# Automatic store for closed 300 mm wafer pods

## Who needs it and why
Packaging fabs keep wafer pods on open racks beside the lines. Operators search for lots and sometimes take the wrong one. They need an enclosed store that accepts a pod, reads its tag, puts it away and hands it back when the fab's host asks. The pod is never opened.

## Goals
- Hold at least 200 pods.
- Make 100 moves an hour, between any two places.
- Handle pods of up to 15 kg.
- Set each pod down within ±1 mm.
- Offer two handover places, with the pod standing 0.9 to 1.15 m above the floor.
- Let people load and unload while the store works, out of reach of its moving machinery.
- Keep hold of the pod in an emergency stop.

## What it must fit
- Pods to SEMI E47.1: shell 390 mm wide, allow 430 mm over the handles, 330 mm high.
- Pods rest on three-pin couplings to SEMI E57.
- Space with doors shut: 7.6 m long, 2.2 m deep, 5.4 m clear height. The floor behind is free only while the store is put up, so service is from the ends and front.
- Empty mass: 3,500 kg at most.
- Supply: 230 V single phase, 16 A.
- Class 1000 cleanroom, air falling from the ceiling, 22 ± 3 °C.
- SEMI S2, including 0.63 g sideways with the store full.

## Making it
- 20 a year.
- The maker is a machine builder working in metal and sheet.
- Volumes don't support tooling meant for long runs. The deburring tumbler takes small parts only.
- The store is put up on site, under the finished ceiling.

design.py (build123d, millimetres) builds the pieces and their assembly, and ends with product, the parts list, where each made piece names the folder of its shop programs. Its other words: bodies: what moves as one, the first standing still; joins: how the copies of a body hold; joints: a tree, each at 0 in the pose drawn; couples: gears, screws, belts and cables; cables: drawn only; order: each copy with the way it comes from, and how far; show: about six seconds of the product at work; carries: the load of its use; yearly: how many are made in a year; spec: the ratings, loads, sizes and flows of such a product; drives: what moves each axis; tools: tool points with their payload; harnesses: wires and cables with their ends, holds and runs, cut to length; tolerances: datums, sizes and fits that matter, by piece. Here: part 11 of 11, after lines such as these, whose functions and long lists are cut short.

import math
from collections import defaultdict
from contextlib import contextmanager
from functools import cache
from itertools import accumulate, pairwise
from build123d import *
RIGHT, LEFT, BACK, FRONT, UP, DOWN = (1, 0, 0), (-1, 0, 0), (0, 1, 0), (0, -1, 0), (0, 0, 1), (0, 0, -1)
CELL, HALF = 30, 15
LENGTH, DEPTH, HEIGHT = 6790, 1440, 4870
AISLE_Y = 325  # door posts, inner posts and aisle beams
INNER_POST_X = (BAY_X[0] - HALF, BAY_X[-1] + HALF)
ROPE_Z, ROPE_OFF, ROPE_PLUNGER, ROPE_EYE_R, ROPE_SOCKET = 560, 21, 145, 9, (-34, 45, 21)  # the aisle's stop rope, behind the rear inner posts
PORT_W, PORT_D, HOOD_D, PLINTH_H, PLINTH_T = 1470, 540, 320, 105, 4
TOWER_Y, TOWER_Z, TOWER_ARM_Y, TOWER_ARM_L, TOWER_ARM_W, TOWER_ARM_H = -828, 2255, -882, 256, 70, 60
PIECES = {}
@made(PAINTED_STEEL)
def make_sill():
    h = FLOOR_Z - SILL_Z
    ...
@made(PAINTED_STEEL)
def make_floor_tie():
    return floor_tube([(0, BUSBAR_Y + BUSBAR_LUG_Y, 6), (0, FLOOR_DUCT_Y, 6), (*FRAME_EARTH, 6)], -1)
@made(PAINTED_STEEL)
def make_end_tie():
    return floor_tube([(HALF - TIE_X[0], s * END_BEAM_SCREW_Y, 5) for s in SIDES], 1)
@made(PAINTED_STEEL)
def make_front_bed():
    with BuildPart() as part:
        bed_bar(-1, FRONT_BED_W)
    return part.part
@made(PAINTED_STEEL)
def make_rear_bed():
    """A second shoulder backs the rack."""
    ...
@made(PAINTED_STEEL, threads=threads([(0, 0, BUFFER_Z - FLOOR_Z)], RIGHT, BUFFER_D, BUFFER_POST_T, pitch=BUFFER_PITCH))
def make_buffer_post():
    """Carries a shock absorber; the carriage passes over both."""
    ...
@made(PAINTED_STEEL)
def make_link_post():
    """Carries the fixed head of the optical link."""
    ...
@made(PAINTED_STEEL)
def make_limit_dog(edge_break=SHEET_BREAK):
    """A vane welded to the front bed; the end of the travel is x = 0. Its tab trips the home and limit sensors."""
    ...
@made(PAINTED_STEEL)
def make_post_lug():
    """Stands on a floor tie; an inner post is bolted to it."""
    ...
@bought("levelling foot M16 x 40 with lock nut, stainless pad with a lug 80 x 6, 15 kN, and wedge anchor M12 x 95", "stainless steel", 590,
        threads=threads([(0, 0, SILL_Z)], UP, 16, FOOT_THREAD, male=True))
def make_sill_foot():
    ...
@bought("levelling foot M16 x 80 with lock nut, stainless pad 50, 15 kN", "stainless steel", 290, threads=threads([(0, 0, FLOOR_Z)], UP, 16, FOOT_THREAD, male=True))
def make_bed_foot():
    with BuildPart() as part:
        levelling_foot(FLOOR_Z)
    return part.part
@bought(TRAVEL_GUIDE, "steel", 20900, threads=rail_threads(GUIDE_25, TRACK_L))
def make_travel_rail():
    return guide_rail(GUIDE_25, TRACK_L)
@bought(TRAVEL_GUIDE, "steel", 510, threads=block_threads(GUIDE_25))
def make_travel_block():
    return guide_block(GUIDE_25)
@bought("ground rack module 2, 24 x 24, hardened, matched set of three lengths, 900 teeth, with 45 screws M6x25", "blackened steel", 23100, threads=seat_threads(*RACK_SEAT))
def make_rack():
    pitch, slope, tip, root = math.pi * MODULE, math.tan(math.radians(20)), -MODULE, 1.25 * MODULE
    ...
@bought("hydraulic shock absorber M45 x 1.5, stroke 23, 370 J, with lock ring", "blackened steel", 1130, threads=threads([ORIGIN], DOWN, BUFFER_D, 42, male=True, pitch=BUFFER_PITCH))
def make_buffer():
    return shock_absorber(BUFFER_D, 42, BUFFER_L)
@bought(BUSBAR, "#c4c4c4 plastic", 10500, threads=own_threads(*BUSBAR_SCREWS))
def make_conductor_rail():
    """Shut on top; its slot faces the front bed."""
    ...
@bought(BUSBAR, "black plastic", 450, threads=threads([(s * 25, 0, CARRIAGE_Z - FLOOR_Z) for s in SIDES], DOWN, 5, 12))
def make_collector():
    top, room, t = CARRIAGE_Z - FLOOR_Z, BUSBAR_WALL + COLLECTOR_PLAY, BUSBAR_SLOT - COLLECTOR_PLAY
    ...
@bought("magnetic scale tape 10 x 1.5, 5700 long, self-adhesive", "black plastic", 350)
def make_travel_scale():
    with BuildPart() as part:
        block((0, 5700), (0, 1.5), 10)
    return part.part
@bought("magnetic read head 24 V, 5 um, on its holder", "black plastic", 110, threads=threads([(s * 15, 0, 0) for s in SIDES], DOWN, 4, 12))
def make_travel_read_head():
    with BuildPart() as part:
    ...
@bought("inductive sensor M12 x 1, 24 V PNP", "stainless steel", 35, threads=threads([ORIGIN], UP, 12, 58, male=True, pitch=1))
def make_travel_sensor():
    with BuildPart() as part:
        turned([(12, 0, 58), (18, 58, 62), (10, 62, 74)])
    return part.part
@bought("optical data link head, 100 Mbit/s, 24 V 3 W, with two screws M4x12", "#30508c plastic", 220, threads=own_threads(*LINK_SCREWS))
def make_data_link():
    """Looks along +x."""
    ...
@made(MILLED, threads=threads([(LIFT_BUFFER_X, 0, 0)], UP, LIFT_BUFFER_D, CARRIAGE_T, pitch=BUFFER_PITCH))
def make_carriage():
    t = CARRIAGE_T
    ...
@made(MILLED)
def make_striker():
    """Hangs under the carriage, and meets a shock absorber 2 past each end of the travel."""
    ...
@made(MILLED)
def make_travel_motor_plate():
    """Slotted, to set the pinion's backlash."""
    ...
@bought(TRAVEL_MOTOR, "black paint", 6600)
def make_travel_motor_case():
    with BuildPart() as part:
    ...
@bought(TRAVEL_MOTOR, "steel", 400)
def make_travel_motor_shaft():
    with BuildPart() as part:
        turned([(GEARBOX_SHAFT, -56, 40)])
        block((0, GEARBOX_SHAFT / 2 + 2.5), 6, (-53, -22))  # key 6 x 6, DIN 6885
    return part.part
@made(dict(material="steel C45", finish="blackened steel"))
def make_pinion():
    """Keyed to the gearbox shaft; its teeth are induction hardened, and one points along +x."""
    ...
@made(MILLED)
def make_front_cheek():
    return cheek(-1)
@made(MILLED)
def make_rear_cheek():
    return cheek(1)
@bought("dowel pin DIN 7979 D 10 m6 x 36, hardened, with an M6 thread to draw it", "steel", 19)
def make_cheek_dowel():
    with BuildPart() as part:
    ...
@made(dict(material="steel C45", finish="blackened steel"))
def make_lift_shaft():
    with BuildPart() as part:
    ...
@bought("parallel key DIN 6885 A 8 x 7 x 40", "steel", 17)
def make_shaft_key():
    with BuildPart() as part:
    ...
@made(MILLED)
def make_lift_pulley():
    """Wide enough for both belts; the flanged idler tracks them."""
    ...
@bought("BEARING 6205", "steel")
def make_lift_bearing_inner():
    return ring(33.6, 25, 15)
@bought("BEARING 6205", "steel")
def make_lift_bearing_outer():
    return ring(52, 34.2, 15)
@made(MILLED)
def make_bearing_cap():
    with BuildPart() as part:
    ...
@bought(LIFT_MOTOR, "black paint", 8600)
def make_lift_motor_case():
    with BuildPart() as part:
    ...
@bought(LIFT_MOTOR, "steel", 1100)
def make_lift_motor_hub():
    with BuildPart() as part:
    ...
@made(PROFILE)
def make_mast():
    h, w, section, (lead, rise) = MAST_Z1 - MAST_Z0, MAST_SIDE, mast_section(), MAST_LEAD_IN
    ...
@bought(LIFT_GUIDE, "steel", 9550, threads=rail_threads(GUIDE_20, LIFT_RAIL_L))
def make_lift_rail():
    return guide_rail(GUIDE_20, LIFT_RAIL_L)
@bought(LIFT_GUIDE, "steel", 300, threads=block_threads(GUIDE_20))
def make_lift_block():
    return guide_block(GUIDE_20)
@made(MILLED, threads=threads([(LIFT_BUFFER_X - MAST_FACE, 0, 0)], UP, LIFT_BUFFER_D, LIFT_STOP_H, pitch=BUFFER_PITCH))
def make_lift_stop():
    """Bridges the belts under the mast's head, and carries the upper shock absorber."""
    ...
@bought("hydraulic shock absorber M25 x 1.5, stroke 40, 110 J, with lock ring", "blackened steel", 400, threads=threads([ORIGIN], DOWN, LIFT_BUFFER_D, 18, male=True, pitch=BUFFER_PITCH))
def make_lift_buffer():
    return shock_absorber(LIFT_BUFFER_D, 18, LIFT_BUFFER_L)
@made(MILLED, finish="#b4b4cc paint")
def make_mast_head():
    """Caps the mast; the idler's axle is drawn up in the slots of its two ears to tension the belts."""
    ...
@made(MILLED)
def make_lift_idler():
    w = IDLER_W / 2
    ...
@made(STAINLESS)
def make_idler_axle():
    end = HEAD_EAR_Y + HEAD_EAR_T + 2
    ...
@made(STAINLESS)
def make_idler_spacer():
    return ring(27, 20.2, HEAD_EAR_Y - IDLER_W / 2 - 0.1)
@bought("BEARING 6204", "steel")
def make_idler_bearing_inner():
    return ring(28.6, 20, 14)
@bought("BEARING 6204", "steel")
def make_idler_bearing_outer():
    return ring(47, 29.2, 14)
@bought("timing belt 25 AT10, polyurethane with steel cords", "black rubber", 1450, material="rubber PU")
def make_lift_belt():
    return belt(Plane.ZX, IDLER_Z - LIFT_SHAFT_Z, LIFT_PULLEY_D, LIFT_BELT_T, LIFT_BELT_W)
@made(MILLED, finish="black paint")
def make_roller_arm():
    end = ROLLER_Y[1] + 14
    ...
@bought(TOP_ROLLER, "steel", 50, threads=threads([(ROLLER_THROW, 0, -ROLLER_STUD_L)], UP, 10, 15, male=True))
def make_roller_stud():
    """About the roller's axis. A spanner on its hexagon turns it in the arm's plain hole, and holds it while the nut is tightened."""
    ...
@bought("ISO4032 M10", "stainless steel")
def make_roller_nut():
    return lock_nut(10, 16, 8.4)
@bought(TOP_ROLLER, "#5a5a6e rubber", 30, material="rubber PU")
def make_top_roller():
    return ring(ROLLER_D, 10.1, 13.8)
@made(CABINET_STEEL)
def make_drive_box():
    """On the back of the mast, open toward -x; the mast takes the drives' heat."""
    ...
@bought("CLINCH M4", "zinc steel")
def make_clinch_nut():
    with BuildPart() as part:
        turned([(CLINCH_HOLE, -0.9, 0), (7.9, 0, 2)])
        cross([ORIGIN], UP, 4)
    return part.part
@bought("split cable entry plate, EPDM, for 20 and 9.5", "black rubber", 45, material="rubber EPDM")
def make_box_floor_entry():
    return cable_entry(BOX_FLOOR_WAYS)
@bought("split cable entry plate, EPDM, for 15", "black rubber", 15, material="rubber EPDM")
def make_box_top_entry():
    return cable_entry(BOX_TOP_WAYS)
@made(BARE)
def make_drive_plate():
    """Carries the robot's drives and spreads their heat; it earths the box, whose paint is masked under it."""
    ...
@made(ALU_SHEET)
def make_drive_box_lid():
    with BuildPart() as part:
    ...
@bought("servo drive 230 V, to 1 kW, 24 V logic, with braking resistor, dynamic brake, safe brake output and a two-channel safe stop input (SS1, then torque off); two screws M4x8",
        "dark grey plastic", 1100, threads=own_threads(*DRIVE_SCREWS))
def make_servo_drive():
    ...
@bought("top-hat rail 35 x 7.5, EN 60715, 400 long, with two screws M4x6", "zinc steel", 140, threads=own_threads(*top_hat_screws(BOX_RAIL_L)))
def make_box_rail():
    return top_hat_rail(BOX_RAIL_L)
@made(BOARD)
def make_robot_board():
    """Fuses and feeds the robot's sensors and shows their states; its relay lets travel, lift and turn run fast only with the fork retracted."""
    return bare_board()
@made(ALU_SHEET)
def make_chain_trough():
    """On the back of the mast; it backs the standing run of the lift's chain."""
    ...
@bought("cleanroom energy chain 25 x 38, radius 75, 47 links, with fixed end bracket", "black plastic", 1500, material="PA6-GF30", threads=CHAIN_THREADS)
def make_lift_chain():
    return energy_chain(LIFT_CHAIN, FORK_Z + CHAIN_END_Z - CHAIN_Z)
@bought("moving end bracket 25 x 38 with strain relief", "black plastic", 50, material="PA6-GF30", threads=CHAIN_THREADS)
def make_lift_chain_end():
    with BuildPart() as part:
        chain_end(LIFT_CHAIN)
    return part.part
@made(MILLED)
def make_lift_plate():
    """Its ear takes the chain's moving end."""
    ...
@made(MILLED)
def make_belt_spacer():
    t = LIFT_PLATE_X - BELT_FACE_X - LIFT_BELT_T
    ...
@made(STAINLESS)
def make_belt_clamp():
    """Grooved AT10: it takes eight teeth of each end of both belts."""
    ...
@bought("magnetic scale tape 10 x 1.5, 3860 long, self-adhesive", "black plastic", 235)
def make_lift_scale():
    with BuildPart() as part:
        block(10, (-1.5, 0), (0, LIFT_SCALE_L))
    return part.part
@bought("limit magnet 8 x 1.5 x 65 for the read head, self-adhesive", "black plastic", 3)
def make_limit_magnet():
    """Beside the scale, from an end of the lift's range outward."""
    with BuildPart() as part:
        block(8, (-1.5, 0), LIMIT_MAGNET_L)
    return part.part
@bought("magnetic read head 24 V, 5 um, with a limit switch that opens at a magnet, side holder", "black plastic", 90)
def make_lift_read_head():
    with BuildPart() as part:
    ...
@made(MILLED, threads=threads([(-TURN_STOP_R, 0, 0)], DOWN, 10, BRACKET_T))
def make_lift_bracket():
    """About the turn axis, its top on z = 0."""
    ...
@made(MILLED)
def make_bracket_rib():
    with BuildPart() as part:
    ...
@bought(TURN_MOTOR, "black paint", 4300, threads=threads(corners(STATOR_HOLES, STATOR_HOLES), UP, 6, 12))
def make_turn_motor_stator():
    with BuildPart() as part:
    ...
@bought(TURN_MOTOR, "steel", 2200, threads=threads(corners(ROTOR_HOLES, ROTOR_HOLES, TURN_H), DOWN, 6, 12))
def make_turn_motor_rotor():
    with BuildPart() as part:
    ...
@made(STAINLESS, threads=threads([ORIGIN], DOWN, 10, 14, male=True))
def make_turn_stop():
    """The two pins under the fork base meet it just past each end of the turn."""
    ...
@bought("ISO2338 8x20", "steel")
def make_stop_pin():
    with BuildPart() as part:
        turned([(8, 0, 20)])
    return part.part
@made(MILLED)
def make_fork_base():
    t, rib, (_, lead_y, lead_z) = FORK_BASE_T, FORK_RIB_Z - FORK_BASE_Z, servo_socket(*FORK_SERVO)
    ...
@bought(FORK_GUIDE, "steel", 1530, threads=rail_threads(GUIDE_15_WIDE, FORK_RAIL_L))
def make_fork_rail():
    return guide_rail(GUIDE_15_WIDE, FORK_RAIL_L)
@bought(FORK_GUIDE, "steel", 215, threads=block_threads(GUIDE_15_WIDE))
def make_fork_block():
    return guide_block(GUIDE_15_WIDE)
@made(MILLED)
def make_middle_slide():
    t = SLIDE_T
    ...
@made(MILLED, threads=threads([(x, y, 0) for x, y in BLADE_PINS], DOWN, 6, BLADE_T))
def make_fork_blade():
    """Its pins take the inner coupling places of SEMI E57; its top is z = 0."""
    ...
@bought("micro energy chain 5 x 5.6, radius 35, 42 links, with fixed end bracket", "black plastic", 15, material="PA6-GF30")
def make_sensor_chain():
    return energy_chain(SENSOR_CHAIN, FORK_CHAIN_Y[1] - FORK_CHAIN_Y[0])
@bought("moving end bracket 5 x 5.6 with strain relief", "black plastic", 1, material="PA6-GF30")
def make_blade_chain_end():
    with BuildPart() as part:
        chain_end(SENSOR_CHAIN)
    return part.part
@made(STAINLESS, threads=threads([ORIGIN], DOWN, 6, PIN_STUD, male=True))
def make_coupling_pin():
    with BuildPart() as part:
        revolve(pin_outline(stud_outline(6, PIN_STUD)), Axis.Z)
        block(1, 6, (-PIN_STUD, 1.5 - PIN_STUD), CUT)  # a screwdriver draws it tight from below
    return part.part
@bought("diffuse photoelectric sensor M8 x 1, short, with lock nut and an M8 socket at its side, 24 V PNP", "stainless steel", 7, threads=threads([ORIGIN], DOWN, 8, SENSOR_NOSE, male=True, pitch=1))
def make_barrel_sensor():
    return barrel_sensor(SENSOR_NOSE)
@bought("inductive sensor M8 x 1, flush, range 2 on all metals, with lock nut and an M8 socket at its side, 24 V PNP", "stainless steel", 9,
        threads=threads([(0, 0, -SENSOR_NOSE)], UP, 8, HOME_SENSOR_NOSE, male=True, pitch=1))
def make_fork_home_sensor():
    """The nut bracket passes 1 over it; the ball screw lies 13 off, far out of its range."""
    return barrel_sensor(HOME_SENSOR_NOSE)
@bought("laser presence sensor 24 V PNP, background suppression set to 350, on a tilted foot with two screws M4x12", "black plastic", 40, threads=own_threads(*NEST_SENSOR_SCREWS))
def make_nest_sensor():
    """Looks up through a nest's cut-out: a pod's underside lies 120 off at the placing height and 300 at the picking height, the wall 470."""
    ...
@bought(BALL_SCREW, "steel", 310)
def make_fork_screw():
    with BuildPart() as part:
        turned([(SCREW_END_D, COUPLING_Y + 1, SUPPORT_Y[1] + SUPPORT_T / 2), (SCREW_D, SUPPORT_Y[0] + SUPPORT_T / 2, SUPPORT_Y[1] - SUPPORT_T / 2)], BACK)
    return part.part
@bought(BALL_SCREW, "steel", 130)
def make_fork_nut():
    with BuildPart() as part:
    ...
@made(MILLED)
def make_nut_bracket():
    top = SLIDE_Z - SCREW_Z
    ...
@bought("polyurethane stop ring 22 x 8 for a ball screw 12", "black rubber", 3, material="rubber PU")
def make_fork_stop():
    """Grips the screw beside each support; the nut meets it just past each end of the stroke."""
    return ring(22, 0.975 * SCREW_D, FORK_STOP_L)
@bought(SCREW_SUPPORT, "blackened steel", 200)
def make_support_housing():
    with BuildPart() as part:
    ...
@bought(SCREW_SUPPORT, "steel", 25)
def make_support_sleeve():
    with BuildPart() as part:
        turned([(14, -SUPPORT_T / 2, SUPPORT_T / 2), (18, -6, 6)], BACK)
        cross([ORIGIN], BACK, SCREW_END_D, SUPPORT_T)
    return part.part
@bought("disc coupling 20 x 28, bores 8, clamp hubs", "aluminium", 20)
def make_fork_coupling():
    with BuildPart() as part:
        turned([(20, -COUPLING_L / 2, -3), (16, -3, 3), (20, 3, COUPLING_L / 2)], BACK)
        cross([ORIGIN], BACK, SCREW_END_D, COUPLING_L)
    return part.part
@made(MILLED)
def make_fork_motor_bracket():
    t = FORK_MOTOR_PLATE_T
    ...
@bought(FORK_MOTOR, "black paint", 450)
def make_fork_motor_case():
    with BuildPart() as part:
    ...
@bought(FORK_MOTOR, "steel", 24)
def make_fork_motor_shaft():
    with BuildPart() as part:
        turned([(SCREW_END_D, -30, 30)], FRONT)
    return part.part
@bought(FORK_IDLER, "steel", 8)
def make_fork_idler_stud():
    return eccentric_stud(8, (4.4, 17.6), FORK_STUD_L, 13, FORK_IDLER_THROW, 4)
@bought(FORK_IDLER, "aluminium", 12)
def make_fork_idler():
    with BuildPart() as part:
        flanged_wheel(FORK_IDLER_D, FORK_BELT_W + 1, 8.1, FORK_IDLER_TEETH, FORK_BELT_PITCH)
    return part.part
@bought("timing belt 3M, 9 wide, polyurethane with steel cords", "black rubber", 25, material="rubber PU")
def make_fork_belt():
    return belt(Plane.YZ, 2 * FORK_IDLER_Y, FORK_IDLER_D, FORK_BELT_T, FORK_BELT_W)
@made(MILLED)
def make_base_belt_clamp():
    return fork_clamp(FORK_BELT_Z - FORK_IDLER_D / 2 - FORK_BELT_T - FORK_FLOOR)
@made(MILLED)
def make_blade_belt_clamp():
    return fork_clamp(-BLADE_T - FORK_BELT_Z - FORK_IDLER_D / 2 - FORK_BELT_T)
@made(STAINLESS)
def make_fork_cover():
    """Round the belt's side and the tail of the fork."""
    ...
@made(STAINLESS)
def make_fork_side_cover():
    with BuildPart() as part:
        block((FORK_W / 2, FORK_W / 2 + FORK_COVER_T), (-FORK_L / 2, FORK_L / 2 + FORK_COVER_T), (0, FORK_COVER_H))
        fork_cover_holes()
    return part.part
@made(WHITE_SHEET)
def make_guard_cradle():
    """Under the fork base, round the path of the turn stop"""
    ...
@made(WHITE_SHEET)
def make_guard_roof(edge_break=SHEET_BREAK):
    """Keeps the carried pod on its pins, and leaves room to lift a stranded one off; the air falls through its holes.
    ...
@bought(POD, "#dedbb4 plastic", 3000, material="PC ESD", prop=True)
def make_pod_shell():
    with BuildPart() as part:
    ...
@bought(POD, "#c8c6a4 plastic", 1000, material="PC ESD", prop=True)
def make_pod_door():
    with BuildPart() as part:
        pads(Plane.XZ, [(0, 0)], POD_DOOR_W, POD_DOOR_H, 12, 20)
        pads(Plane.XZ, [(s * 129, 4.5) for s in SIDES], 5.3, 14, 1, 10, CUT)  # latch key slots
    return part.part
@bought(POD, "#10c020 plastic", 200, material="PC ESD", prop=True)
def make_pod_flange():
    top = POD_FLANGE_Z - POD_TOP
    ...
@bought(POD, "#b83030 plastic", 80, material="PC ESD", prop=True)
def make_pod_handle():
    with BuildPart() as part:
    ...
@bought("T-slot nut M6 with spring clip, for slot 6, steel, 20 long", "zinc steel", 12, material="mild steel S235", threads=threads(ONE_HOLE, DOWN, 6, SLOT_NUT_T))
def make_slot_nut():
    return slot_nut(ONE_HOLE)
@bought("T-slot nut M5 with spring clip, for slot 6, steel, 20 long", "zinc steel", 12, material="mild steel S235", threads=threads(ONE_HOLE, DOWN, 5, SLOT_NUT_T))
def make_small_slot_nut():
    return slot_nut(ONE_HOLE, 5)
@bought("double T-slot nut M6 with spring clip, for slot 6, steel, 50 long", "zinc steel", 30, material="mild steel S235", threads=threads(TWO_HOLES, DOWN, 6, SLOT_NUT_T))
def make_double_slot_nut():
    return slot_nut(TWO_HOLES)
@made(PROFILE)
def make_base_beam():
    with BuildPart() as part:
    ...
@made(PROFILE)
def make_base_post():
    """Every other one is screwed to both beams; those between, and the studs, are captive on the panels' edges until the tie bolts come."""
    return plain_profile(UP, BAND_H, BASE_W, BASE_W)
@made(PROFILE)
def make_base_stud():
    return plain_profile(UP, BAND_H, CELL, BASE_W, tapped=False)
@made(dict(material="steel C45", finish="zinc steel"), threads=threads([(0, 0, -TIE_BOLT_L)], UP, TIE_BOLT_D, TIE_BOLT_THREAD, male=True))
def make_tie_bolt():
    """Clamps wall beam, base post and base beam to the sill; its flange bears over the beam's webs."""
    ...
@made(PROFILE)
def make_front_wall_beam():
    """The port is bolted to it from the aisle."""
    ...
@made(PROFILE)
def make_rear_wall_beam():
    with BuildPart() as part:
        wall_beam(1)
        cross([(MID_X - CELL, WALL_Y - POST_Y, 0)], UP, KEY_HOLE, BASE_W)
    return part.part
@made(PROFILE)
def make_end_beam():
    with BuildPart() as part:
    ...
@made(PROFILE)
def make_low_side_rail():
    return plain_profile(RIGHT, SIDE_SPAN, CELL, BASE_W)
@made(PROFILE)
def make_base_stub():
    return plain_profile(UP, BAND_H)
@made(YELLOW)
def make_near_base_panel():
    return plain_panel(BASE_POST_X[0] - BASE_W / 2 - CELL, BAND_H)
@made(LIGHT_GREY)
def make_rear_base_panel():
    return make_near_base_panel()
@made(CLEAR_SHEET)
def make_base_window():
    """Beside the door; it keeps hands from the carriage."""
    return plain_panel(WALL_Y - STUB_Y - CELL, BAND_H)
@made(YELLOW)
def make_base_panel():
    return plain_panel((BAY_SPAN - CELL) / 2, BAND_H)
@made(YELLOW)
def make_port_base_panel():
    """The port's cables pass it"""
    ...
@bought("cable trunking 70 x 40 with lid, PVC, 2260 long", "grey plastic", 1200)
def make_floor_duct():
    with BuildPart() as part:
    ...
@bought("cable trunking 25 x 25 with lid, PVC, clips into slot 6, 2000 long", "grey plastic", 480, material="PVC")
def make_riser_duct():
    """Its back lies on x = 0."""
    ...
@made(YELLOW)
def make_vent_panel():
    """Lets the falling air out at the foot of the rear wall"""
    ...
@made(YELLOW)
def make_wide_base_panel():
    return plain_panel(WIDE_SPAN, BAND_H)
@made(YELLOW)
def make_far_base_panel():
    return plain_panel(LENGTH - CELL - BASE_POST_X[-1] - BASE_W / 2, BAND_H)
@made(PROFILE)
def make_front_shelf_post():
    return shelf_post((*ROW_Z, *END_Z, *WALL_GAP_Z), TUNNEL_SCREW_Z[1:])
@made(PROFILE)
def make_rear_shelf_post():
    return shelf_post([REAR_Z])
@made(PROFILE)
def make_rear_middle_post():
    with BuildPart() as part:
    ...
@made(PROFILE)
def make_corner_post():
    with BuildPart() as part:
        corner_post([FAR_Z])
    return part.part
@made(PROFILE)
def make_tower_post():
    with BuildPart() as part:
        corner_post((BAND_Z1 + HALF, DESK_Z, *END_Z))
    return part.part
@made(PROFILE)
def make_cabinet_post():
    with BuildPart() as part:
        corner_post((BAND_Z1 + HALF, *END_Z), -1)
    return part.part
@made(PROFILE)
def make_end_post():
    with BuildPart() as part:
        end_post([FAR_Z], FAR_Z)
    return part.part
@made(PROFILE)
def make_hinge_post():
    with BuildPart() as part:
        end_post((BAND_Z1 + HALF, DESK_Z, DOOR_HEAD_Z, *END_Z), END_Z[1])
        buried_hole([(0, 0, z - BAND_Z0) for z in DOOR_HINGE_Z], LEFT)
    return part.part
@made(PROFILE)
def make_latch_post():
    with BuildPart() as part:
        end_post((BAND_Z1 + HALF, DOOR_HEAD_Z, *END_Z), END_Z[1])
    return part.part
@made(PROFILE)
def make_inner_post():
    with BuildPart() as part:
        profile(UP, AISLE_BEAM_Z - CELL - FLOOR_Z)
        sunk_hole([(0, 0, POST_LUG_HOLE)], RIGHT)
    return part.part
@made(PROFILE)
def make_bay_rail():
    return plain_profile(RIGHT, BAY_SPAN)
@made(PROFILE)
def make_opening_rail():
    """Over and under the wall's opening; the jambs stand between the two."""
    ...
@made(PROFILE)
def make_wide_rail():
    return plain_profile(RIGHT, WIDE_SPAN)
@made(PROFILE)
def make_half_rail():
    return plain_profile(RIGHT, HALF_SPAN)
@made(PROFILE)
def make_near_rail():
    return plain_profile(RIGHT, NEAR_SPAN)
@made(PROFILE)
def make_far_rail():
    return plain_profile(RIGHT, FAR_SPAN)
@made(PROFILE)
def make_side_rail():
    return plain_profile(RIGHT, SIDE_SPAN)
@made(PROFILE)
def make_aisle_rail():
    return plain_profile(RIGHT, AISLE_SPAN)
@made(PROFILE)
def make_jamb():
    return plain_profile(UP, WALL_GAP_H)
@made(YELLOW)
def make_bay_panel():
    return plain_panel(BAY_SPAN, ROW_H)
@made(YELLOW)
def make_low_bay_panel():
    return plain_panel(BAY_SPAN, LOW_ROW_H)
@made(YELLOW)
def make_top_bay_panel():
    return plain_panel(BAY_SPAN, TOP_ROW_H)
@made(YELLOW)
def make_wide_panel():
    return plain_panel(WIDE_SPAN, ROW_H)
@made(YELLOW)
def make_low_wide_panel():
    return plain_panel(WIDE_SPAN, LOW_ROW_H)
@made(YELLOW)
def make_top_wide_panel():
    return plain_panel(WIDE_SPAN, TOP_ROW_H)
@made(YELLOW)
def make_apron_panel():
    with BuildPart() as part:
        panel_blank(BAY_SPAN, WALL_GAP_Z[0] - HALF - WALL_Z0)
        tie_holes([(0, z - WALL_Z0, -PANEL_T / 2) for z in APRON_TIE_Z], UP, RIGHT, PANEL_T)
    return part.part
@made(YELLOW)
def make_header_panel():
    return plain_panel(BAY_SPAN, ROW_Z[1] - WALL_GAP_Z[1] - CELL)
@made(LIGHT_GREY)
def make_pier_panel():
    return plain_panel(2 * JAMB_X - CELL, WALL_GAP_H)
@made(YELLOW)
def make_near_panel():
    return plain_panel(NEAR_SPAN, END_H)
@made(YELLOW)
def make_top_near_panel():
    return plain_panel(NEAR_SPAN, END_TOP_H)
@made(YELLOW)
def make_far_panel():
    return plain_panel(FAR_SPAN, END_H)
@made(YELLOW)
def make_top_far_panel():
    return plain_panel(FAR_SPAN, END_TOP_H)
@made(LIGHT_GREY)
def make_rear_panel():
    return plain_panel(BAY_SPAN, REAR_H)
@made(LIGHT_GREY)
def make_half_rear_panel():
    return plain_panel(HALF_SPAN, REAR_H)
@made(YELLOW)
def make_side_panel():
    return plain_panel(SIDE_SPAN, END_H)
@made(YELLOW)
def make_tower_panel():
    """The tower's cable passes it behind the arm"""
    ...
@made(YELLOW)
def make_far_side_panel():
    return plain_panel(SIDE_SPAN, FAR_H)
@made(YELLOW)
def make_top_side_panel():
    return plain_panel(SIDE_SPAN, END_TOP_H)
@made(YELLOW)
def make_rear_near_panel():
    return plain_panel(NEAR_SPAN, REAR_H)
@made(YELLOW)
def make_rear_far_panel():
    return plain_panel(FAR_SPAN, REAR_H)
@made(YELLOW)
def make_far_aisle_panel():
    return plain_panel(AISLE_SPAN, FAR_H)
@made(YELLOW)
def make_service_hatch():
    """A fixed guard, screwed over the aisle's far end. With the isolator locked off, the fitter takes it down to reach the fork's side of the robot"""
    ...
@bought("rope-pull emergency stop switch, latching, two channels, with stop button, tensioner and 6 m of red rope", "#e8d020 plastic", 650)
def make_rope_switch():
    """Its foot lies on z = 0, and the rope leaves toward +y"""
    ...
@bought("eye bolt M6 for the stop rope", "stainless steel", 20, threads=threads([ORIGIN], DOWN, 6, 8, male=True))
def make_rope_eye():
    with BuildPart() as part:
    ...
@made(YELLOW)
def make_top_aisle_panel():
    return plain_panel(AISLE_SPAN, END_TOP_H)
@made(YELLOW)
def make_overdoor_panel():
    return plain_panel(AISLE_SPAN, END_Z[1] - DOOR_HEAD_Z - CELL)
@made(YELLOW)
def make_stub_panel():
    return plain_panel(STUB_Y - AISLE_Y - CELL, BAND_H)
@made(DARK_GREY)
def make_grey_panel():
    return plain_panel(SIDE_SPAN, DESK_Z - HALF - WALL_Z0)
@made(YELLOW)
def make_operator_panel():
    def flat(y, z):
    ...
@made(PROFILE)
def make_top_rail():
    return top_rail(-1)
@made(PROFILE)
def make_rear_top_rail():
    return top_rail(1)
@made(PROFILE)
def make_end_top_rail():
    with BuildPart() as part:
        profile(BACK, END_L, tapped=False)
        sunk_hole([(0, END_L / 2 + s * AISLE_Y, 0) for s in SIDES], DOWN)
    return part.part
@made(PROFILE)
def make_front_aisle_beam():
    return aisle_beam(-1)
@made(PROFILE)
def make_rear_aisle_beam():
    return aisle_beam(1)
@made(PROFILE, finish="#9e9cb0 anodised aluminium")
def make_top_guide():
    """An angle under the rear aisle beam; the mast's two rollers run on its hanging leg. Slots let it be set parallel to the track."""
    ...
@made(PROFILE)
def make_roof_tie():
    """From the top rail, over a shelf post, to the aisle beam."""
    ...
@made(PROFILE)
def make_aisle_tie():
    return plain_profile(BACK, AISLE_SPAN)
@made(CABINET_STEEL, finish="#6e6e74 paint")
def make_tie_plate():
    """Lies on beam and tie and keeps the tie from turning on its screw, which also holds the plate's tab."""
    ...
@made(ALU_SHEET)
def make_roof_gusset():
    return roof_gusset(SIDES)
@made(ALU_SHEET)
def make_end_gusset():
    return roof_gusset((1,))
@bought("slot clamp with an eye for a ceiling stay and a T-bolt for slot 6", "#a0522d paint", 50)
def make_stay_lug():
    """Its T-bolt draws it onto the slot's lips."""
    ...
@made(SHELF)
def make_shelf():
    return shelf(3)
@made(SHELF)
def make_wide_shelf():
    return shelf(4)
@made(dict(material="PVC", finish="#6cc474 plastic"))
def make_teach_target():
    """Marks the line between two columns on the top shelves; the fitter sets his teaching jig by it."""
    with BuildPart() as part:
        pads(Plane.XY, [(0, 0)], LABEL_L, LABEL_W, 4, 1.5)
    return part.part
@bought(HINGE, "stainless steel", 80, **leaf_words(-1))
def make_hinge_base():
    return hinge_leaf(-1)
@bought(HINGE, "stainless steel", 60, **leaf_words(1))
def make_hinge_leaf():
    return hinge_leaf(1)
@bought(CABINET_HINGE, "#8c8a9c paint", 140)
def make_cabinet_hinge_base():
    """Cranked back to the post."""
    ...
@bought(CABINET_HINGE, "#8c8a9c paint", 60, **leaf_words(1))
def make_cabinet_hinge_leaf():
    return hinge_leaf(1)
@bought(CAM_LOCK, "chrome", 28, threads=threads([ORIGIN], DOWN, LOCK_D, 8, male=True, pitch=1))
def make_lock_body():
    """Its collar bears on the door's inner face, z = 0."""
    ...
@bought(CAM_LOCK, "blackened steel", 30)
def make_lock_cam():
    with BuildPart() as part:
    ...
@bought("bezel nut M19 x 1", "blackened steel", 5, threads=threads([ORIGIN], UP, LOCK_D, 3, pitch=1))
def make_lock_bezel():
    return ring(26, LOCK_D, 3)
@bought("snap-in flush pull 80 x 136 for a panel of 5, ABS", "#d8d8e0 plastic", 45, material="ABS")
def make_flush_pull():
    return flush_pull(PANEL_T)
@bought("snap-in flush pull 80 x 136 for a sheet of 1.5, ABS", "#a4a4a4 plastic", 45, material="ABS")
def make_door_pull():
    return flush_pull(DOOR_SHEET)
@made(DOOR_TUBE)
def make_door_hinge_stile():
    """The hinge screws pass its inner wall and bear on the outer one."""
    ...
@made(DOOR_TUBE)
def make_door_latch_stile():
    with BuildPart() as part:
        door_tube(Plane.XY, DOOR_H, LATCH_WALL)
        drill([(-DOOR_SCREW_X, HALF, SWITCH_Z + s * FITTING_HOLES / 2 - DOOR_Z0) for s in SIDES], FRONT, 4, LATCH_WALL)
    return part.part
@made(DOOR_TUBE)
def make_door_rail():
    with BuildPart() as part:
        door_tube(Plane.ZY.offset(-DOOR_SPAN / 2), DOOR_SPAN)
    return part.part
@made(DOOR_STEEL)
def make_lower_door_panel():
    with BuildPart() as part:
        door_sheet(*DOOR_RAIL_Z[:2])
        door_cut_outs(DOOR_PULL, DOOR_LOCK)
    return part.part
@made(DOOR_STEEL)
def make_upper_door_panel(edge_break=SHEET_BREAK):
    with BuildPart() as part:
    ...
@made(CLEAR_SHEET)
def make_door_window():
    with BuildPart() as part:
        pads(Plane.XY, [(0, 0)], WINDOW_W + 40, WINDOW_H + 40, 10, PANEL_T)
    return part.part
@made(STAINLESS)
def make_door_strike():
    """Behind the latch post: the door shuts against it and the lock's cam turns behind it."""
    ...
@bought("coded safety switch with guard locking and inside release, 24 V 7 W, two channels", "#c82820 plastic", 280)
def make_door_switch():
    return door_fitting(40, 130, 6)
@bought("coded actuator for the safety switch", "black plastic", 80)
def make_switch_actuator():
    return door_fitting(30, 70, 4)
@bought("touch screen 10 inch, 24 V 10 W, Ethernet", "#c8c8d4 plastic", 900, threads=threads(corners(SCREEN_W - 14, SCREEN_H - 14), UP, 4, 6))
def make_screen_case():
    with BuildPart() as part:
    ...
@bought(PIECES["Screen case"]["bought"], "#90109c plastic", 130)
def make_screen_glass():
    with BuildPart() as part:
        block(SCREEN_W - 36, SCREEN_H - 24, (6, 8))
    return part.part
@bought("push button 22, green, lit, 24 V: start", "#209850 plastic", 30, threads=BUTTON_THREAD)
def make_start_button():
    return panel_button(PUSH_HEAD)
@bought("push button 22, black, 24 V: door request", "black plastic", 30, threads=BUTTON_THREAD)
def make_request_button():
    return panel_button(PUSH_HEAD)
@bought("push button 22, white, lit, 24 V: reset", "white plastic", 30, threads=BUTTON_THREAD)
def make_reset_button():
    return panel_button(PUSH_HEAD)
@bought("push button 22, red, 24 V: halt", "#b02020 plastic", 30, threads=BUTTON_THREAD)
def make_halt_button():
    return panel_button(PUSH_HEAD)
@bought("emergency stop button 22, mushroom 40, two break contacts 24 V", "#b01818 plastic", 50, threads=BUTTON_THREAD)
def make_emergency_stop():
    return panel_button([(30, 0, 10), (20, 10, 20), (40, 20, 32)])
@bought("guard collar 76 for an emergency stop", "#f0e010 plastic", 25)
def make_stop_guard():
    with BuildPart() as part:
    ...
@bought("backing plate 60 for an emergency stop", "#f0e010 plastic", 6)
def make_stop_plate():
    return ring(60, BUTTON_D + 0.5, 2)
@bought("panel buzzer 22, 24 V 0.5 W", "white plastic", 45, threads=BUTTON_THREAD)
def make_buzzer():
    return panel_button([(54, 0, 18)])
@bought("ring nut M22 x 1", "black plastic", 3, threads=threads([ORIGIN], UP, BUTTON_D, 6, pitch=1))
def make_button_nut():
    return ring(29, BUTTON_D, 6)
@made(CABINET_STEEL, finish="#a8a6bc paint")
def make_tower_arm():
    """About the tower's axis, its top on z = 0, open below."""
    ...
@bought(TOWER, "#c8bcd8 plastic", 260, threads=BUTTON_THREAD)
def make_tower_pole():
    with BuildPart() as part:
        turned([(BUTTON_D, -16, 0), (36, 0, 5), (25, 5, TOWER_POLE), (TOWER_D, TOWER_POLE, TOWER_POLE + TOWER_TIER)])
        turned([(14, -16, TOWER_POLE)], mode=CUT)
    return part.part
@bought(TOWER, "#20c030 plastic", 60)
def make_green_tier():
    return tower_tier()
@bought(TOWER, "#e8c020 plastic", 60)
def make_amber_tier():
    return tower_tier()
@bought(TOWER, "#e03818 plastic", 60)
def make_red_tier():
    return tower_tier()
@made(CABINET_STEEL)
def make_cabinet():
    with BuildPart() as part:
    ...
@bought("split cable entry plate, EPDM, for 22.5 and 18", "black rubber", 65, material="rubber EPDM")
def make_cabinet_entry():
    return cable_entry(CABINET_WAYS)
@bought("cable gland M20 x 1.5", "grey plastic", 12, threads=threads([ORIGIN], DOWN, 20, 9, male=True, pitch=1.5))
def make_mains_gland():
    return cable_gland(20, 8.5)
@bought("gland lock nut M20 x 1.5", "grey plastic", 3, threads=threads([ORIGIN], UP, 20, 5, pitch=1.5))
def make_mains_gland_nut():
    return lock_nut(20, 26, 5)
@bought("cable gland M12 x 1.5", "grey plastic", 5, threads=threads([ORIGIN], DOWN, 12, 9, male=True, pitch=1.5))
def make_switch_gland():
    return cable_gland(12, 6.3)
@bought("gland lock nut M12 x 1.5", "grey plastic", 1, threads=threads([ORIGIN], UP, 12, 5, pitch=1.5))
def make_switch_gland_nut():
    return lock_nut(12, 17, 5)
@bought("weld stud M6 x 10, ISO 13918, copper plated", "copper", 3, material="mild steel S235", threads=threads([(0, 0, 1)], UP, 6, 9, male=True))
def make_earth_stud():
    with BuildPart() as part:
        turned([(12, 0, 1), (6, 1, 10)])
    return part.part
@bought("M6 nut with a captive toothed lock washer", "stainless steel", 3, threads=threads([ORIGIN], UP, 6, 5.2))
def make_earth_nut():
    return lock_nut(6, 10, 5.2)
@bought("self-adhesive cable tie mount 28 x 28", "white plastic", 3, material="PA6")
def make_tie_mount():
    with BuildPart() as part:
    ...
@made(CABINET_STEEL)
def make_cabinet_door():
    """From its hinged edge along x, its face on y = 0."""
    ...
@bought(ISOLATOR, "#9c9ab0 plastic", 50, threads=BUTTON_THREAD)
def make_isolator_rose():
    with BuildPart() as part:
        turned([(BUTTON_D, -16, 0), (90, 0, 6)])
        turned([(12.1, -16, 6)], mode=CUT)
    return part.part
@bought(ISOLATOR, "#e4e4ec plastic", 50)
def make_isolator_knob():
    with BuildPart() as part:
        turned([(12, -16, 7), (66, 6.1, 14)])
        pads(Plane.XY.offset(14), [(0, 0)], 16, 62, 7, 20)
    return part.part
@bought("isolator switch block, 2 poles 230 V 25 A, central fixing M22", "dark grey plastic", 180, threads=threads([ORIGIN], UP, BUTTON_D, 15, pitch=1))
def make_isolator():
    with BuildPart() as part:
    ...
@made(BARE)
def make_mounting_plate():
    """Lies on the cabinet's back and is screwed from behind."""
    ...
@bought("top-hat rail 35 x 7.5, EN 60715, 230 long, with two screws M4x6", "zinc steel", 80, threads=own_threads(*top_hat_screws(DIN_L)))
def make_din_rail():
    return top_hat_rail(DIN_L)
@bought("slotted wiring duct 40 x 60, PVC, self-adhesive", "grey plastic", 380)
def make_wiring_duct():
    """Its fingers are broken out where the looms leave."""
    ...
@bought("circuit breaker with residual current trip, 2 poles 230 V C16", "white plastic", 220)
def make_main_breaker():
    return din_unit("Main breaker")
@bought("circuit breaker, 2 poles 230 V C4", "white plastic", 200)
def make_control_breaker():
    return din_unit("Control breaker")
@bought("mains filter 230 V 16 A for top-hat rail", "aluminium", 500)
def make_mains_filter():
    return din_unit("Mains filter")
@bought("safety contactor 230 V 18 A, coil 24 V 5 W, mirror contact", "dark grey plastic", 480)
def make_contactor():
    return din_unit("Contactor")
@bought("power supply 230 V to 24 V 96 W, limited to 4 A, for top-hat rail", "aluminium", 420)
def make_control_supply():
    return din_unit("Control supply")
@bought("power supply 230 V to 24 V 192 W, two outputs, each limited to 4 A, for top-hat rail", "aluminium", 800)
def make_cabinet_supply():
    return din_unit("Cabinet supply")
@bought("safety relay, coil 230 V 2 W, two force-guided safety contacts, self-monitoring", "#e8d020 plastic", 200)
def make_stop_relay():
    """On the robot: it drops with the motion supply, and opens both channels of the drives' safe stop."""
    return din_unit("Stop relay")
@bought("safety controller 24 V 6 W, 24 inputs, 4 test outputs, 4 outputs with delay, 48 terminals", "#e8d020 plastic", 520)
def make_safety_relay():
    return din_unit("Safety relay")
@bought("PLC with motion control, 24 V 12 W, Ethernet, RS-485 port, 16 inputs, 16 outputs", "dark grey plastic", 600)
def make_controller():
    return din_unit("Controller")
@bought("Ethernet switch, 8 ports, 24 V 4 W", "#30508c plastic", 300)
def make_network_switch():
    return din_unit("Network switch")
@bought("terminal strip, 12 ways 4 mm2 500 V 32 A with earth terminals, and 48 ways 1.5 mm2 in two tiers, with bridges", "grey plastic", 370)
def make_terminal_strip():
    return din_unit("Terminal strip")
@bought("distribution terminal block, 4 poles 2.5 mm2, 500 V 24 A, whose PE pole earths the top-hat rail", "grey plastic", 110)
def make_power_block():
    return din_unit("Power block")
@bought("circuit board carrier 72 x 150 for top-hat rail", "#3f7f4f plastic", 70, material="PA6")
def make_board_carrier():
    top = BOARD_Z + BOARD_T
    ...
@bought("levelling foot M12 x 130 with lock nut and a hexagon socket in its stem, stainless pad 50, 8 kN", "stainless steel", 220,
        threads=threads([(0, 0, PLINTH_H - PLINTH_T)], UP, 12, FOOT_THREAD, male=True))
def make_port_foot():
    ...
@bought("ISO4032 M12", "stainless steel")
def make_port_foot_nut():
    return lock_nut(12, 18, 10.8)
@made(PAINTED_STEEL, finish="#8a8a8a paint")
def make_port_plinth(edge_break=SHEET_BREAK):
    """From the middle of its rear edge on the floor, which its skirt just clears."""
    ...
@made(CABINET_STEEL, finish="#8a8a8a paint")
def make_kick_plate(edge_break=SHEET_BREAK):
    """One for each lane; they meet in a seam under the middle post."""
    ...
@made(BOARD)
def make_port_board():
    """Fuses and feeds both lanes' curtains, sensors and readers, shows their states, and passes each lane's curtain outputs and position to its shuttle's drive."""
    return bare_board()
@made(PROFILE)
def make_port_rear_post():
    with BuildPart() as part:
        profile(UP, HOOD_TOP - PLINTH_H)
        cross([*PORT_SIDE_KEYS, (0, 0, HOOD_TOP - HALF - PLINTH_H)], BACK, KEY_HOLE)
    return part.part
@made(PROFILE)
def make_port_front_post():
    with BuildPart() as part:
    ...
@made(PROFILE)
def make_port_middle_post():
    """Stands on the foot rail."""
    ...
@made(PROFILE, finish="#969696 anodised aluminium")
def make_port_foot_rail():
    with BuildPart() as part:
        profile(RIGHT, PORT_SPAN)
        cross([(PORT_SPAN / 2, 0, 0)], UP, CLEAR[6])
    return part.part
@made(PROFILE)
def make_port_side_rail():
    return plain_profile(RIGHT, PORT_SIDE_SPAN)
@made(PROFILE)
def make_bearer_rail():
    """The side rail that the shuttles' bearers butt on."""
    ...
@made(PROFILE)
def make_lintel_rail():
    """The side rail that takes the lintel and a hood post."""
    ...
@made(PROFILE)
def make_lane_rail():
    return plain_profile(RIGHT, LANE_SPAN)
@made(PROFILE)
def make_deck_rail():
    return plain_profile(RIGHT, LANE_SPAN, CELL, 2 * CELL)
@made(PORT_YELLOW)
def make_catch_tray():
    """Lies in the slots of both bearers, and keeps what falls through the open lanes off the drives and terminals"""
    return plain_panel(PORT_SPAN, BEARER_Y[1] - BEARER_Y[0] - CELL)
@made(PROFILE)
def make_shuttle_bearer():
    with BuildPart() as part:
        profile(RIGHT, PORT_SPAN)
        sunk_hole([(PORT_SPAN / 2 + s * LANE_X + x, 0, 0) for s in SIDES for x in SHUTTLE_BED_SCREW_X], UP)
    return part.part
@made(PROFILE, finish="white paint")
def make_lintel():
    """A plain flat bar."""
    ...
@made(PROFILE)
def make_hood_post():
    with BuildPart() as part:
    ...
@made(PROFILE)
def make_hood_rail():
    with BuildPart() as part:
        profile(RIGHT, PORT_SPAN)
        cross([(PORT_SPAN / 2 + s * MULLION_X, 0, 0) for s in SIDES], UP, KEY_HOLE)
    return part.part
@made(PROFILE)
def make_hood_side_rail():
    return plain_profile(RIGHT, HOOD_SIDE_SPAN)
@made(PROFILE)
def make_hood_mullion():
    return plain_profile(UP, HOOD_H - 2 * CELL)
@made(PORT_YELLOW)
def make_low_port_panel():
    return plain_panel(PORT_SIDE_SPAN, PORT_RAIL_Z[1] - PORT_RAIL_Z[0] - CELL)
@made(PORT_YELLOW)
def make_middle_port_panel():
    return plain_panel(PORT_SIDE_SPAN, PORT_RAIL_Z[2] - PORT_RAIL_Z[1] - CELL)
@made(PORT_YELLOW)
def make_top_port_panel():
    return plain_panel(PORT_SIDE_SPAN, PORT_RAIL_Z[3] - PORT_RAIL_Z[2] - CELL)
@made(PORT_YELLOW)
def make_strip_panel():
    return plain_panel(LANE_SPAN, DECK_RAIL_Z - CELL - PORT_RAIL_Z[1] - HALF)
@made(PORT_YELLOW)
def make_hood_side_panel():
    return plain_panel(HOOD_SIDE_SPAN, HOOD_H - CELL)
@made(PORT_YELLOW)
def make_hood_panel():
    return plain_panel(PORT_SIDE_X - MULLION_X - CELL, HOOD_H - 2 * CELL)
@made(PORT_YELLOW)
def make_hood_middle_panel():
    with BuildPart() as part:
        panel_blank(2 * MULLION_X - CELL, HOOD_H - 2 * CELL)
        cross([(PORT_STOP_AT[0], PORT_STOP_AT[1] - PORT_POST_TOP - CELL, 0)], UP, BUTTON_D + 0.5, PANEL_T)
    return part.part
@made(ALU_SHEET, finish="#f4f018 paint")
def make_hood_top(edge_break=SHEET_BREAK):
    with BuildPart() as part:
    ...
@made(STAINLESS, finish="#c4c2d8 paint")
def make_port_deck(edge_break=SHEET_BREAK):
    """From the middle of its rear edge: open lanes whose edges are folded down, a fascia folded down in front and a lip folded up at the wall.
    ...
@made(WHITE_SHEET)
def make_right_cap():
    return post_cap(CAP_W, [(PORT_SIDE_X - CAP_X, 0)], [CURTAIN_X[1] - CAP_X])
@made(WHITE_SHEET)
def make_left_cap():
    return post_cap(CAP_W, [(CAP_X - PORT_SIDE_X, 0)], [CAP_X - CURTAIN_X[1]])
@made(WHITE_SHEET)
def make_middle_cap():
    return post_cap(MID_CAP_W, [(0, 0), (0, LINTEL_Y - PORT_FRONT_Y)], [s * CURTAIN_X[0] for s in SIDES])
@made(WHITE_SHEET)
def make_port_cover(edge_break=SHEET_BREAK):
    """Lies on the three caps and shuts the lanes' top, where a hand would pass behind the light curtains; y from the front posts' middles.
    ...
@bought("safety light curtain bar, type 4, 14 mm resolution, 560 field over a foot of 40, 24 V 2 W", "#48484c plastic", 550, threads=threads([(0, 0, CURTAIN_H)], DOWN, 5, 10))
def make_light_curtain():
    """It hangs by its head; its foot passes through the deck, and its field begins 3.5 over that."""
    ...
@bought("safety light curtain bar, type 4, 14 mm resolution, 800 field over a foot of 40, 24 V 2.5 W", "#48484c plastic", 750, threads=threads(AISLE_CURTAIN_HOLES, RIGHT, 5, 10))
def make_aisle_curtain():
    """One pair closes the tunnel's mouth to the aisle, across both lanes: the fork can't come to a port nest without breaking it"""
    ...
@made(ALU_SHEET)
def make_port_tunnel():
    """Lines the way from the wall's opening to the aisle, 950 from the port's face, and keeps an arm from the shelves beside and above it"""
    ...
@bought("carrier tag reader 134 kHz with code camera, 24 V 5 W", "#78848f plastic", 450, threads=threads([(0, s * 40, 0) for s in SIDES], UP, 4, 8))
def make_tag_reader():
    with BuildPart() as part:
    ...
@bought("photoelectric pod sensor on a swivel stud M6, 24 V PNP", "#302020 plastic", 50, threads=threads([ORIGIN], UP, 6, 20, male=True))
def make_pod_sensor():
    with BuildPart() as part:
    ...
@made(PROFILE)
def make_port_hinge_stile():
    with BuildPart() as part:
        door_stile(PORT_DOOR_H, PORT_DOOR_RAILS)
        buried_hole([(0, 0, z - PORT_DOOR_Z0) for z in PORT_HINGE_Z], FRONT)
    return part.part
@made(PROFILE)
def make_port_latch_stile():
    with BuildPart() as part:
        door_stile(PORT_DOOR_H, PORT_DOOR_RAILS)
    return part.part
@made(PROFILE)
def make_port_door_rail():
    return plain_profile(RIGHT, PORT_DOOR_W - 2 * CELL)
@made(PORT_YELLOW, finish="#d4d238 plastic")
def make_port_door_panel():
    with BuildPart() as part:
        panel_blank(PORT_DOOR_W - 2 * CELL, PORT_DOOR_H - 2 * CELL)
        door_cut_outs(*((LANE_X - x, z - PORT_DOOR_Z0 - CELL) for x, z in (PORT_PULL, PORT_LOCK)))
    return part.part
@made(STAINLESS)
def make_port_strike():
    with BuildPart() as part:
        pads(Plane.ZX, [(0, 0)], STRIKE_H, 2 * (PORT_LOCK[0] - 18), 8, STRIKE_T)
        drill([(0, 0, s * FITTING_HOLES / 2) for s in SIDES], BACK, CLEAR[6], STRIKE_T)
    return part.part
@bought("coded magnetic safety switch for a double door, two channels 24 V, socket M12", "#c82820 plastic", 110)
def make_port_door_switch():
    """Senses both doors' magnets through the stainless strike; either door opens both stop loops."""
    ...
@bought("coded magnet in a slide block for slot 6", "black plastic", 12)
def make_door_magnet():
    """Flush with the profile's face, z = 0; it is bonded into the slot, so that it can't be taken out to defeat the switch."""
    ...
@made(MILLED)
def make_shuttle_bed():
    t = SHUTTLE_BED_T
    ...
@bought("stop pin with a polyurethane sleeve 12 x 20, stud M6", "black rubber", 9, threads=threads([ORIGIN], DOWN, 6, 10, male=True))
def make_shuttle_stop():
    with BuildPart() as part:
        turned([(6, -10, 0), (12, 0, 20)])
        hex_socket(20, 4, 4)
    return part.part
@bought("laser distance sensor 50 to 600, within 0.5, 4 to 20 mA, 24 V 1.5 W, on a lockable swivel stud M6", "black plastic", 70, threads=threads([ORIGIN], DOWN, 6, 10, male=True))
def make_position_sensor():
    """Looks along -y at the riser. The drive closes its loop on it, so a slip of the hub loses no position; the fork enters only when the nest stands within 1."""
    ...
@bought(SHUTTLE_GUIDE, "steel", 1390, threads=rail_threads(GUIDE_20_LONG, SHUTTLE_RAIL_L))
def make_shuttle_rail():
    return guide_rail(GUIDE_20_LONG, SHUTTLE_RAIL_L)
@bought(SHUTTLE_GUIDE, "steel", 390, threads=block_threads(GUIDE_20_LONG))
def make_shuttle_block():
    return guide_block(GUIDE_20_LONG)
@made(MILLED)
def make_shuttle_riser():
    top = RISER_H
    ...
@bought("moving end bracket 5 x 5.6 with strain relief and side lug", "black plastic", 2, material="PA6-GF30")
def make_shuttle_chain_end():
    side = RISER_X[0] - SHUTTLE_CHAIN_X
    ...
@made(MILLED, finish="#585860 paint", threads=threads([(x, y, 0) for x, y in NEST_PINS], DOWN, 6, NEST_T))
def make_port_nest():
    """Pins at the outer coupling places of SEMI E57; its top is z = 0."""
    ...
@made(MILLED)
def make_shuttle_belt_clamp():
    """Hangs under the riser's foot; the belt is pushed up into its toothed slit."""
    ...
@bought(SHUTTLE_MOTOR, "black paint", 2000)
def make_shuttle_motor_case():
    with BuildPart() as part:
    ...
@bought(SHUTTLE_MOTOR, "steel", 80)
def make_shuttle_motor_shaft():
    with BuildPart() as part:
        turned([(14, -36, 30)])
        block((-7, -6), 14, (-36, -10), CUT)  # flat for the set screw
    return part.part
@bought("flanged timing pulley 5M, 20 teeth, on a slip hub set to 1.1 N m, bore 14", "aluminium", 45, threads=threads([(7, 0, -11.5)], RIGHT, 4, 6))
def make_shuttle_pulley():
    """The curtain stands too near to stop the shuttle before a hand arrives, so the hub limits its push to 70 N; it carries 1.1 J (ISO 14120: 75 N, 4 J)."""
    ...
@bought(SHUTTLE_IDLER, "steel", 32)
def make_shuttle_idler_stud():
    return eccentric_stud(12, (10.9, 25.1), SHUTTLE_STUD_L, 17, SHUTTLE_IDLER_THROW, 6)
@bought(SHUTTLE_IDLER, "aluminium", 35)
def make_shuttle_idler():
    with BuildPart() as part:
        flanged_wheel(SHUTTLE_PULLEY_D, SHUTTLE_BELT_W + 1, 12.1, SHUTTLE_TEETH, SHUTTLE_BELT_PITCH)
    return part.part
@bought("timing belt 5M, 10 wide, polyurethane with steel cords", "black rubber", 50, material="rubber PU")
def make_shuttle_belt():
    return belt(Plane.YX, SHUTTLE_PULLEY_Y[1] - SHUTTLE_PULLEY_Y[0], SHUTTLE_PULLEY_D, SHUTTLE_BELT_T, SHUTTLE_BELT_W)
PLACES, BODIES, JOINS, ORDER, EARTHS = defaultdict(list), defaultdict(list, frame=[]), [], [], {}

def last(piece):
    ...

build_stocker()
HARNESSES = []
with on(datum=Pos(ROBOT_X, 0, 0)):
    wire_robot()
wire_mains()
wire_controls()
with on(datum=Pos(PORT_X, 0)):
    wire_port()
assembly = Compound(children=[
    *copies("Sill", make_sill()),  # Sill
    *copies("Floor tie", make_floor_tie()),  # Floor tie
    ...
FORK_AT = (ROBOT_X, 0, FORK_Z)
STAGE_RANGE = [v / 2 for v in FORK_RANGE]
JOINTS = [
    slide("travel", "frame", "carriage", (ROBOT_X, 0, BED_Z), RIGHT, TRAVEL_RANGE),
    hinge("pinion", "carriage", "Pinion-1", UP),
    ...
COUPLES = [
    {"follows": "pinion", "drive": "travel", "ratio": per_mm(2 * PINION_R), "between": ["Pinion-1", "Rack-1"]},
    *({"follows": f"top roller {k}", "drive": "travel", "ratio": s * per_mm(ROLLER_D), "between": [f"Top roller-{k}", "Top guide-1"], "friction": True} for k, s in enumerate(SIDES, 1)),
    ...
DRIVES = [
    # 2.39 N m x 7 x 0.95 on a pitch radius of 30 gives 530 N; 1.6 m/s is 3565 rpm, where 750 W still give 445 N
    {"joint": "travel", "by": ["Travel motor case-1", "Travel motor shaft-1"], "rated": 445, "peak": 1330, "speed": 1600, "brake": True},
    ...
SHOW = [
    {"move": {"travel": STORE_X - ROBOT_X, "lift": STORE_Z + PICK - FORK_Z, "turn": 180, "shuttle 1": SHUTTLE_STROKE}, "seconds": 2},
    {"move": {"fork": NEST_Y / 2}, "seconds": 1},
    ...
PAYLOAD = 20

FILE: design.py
product = {
    "name": "FOUP stocker for a packaging fab",
    "yearly": 20,
    "pieces": PIECES,
    "bodies": BODIES,
    "joins": JOINS,
    "joints": JOINTS,
    "couples": COUPLES,
    "drives": DRIVES,
    "tools": [{"on": "Fork blade-1", "at": FORK_AT, "payload_kg": PAYLOAD},
              *({"on": f"Port nest-{n}", "at": place.position, "payload_kg": PAYLOAD} for n, place in enumerate(PLACES["Port nest"], 1))],
    "carries": [{"on": [copy], "newtons": round(9.81 * PAYLOAD * pods)} for copy, pods in (("Fork blade-1", 1), ("Port nest-1", 1), ("Port nest-2", 1), (last("Wide shelf"), 4))],
    "cables": [{"d": 4, "finish": "#c0281e plastic", "through": [["frame", (x, AISLE_Y + HALF + ROPE_OFF, ROPE_Z), RIGHT] for x in (INNER_POST_X[0] + ROPE_PLUNGER, INNER_POST_X[1] - ROPE_EYE_R)]}],  # the stop rope
    "harnesses": HARNESSES,
    "tolerances": {"together": [[gusset, piece] for gusset in ("Front cheek", "Rear cheek") for piece in ("Carriage", "Mast")]},  # their dowel holes
    "order": ORDER,
    "show": SHOW,
    "spec": {
        "size": [LENGTH + TOWER_ARM_W, DEPTH + PORT_D, HEIGHT],
        "grams": 2900000,
        "volts": 230, "watts": 3000, "wafer": 300, "range_c": [19, 25],
        "mates": [*([f"Port nest-{n}", "load port", place.position, UP] for n, place in enumerate(PLACES["Port nest"], 1)),
                  ["Shelf-1", "load port", PLACES["Shelf"][0].position, UP]],
        "work": [{"drive": "fork", "by": "motor", "out": "blade", "travel": STAGE_RANGE[1], "newtons": 20, "rated": 170}],
    },
}
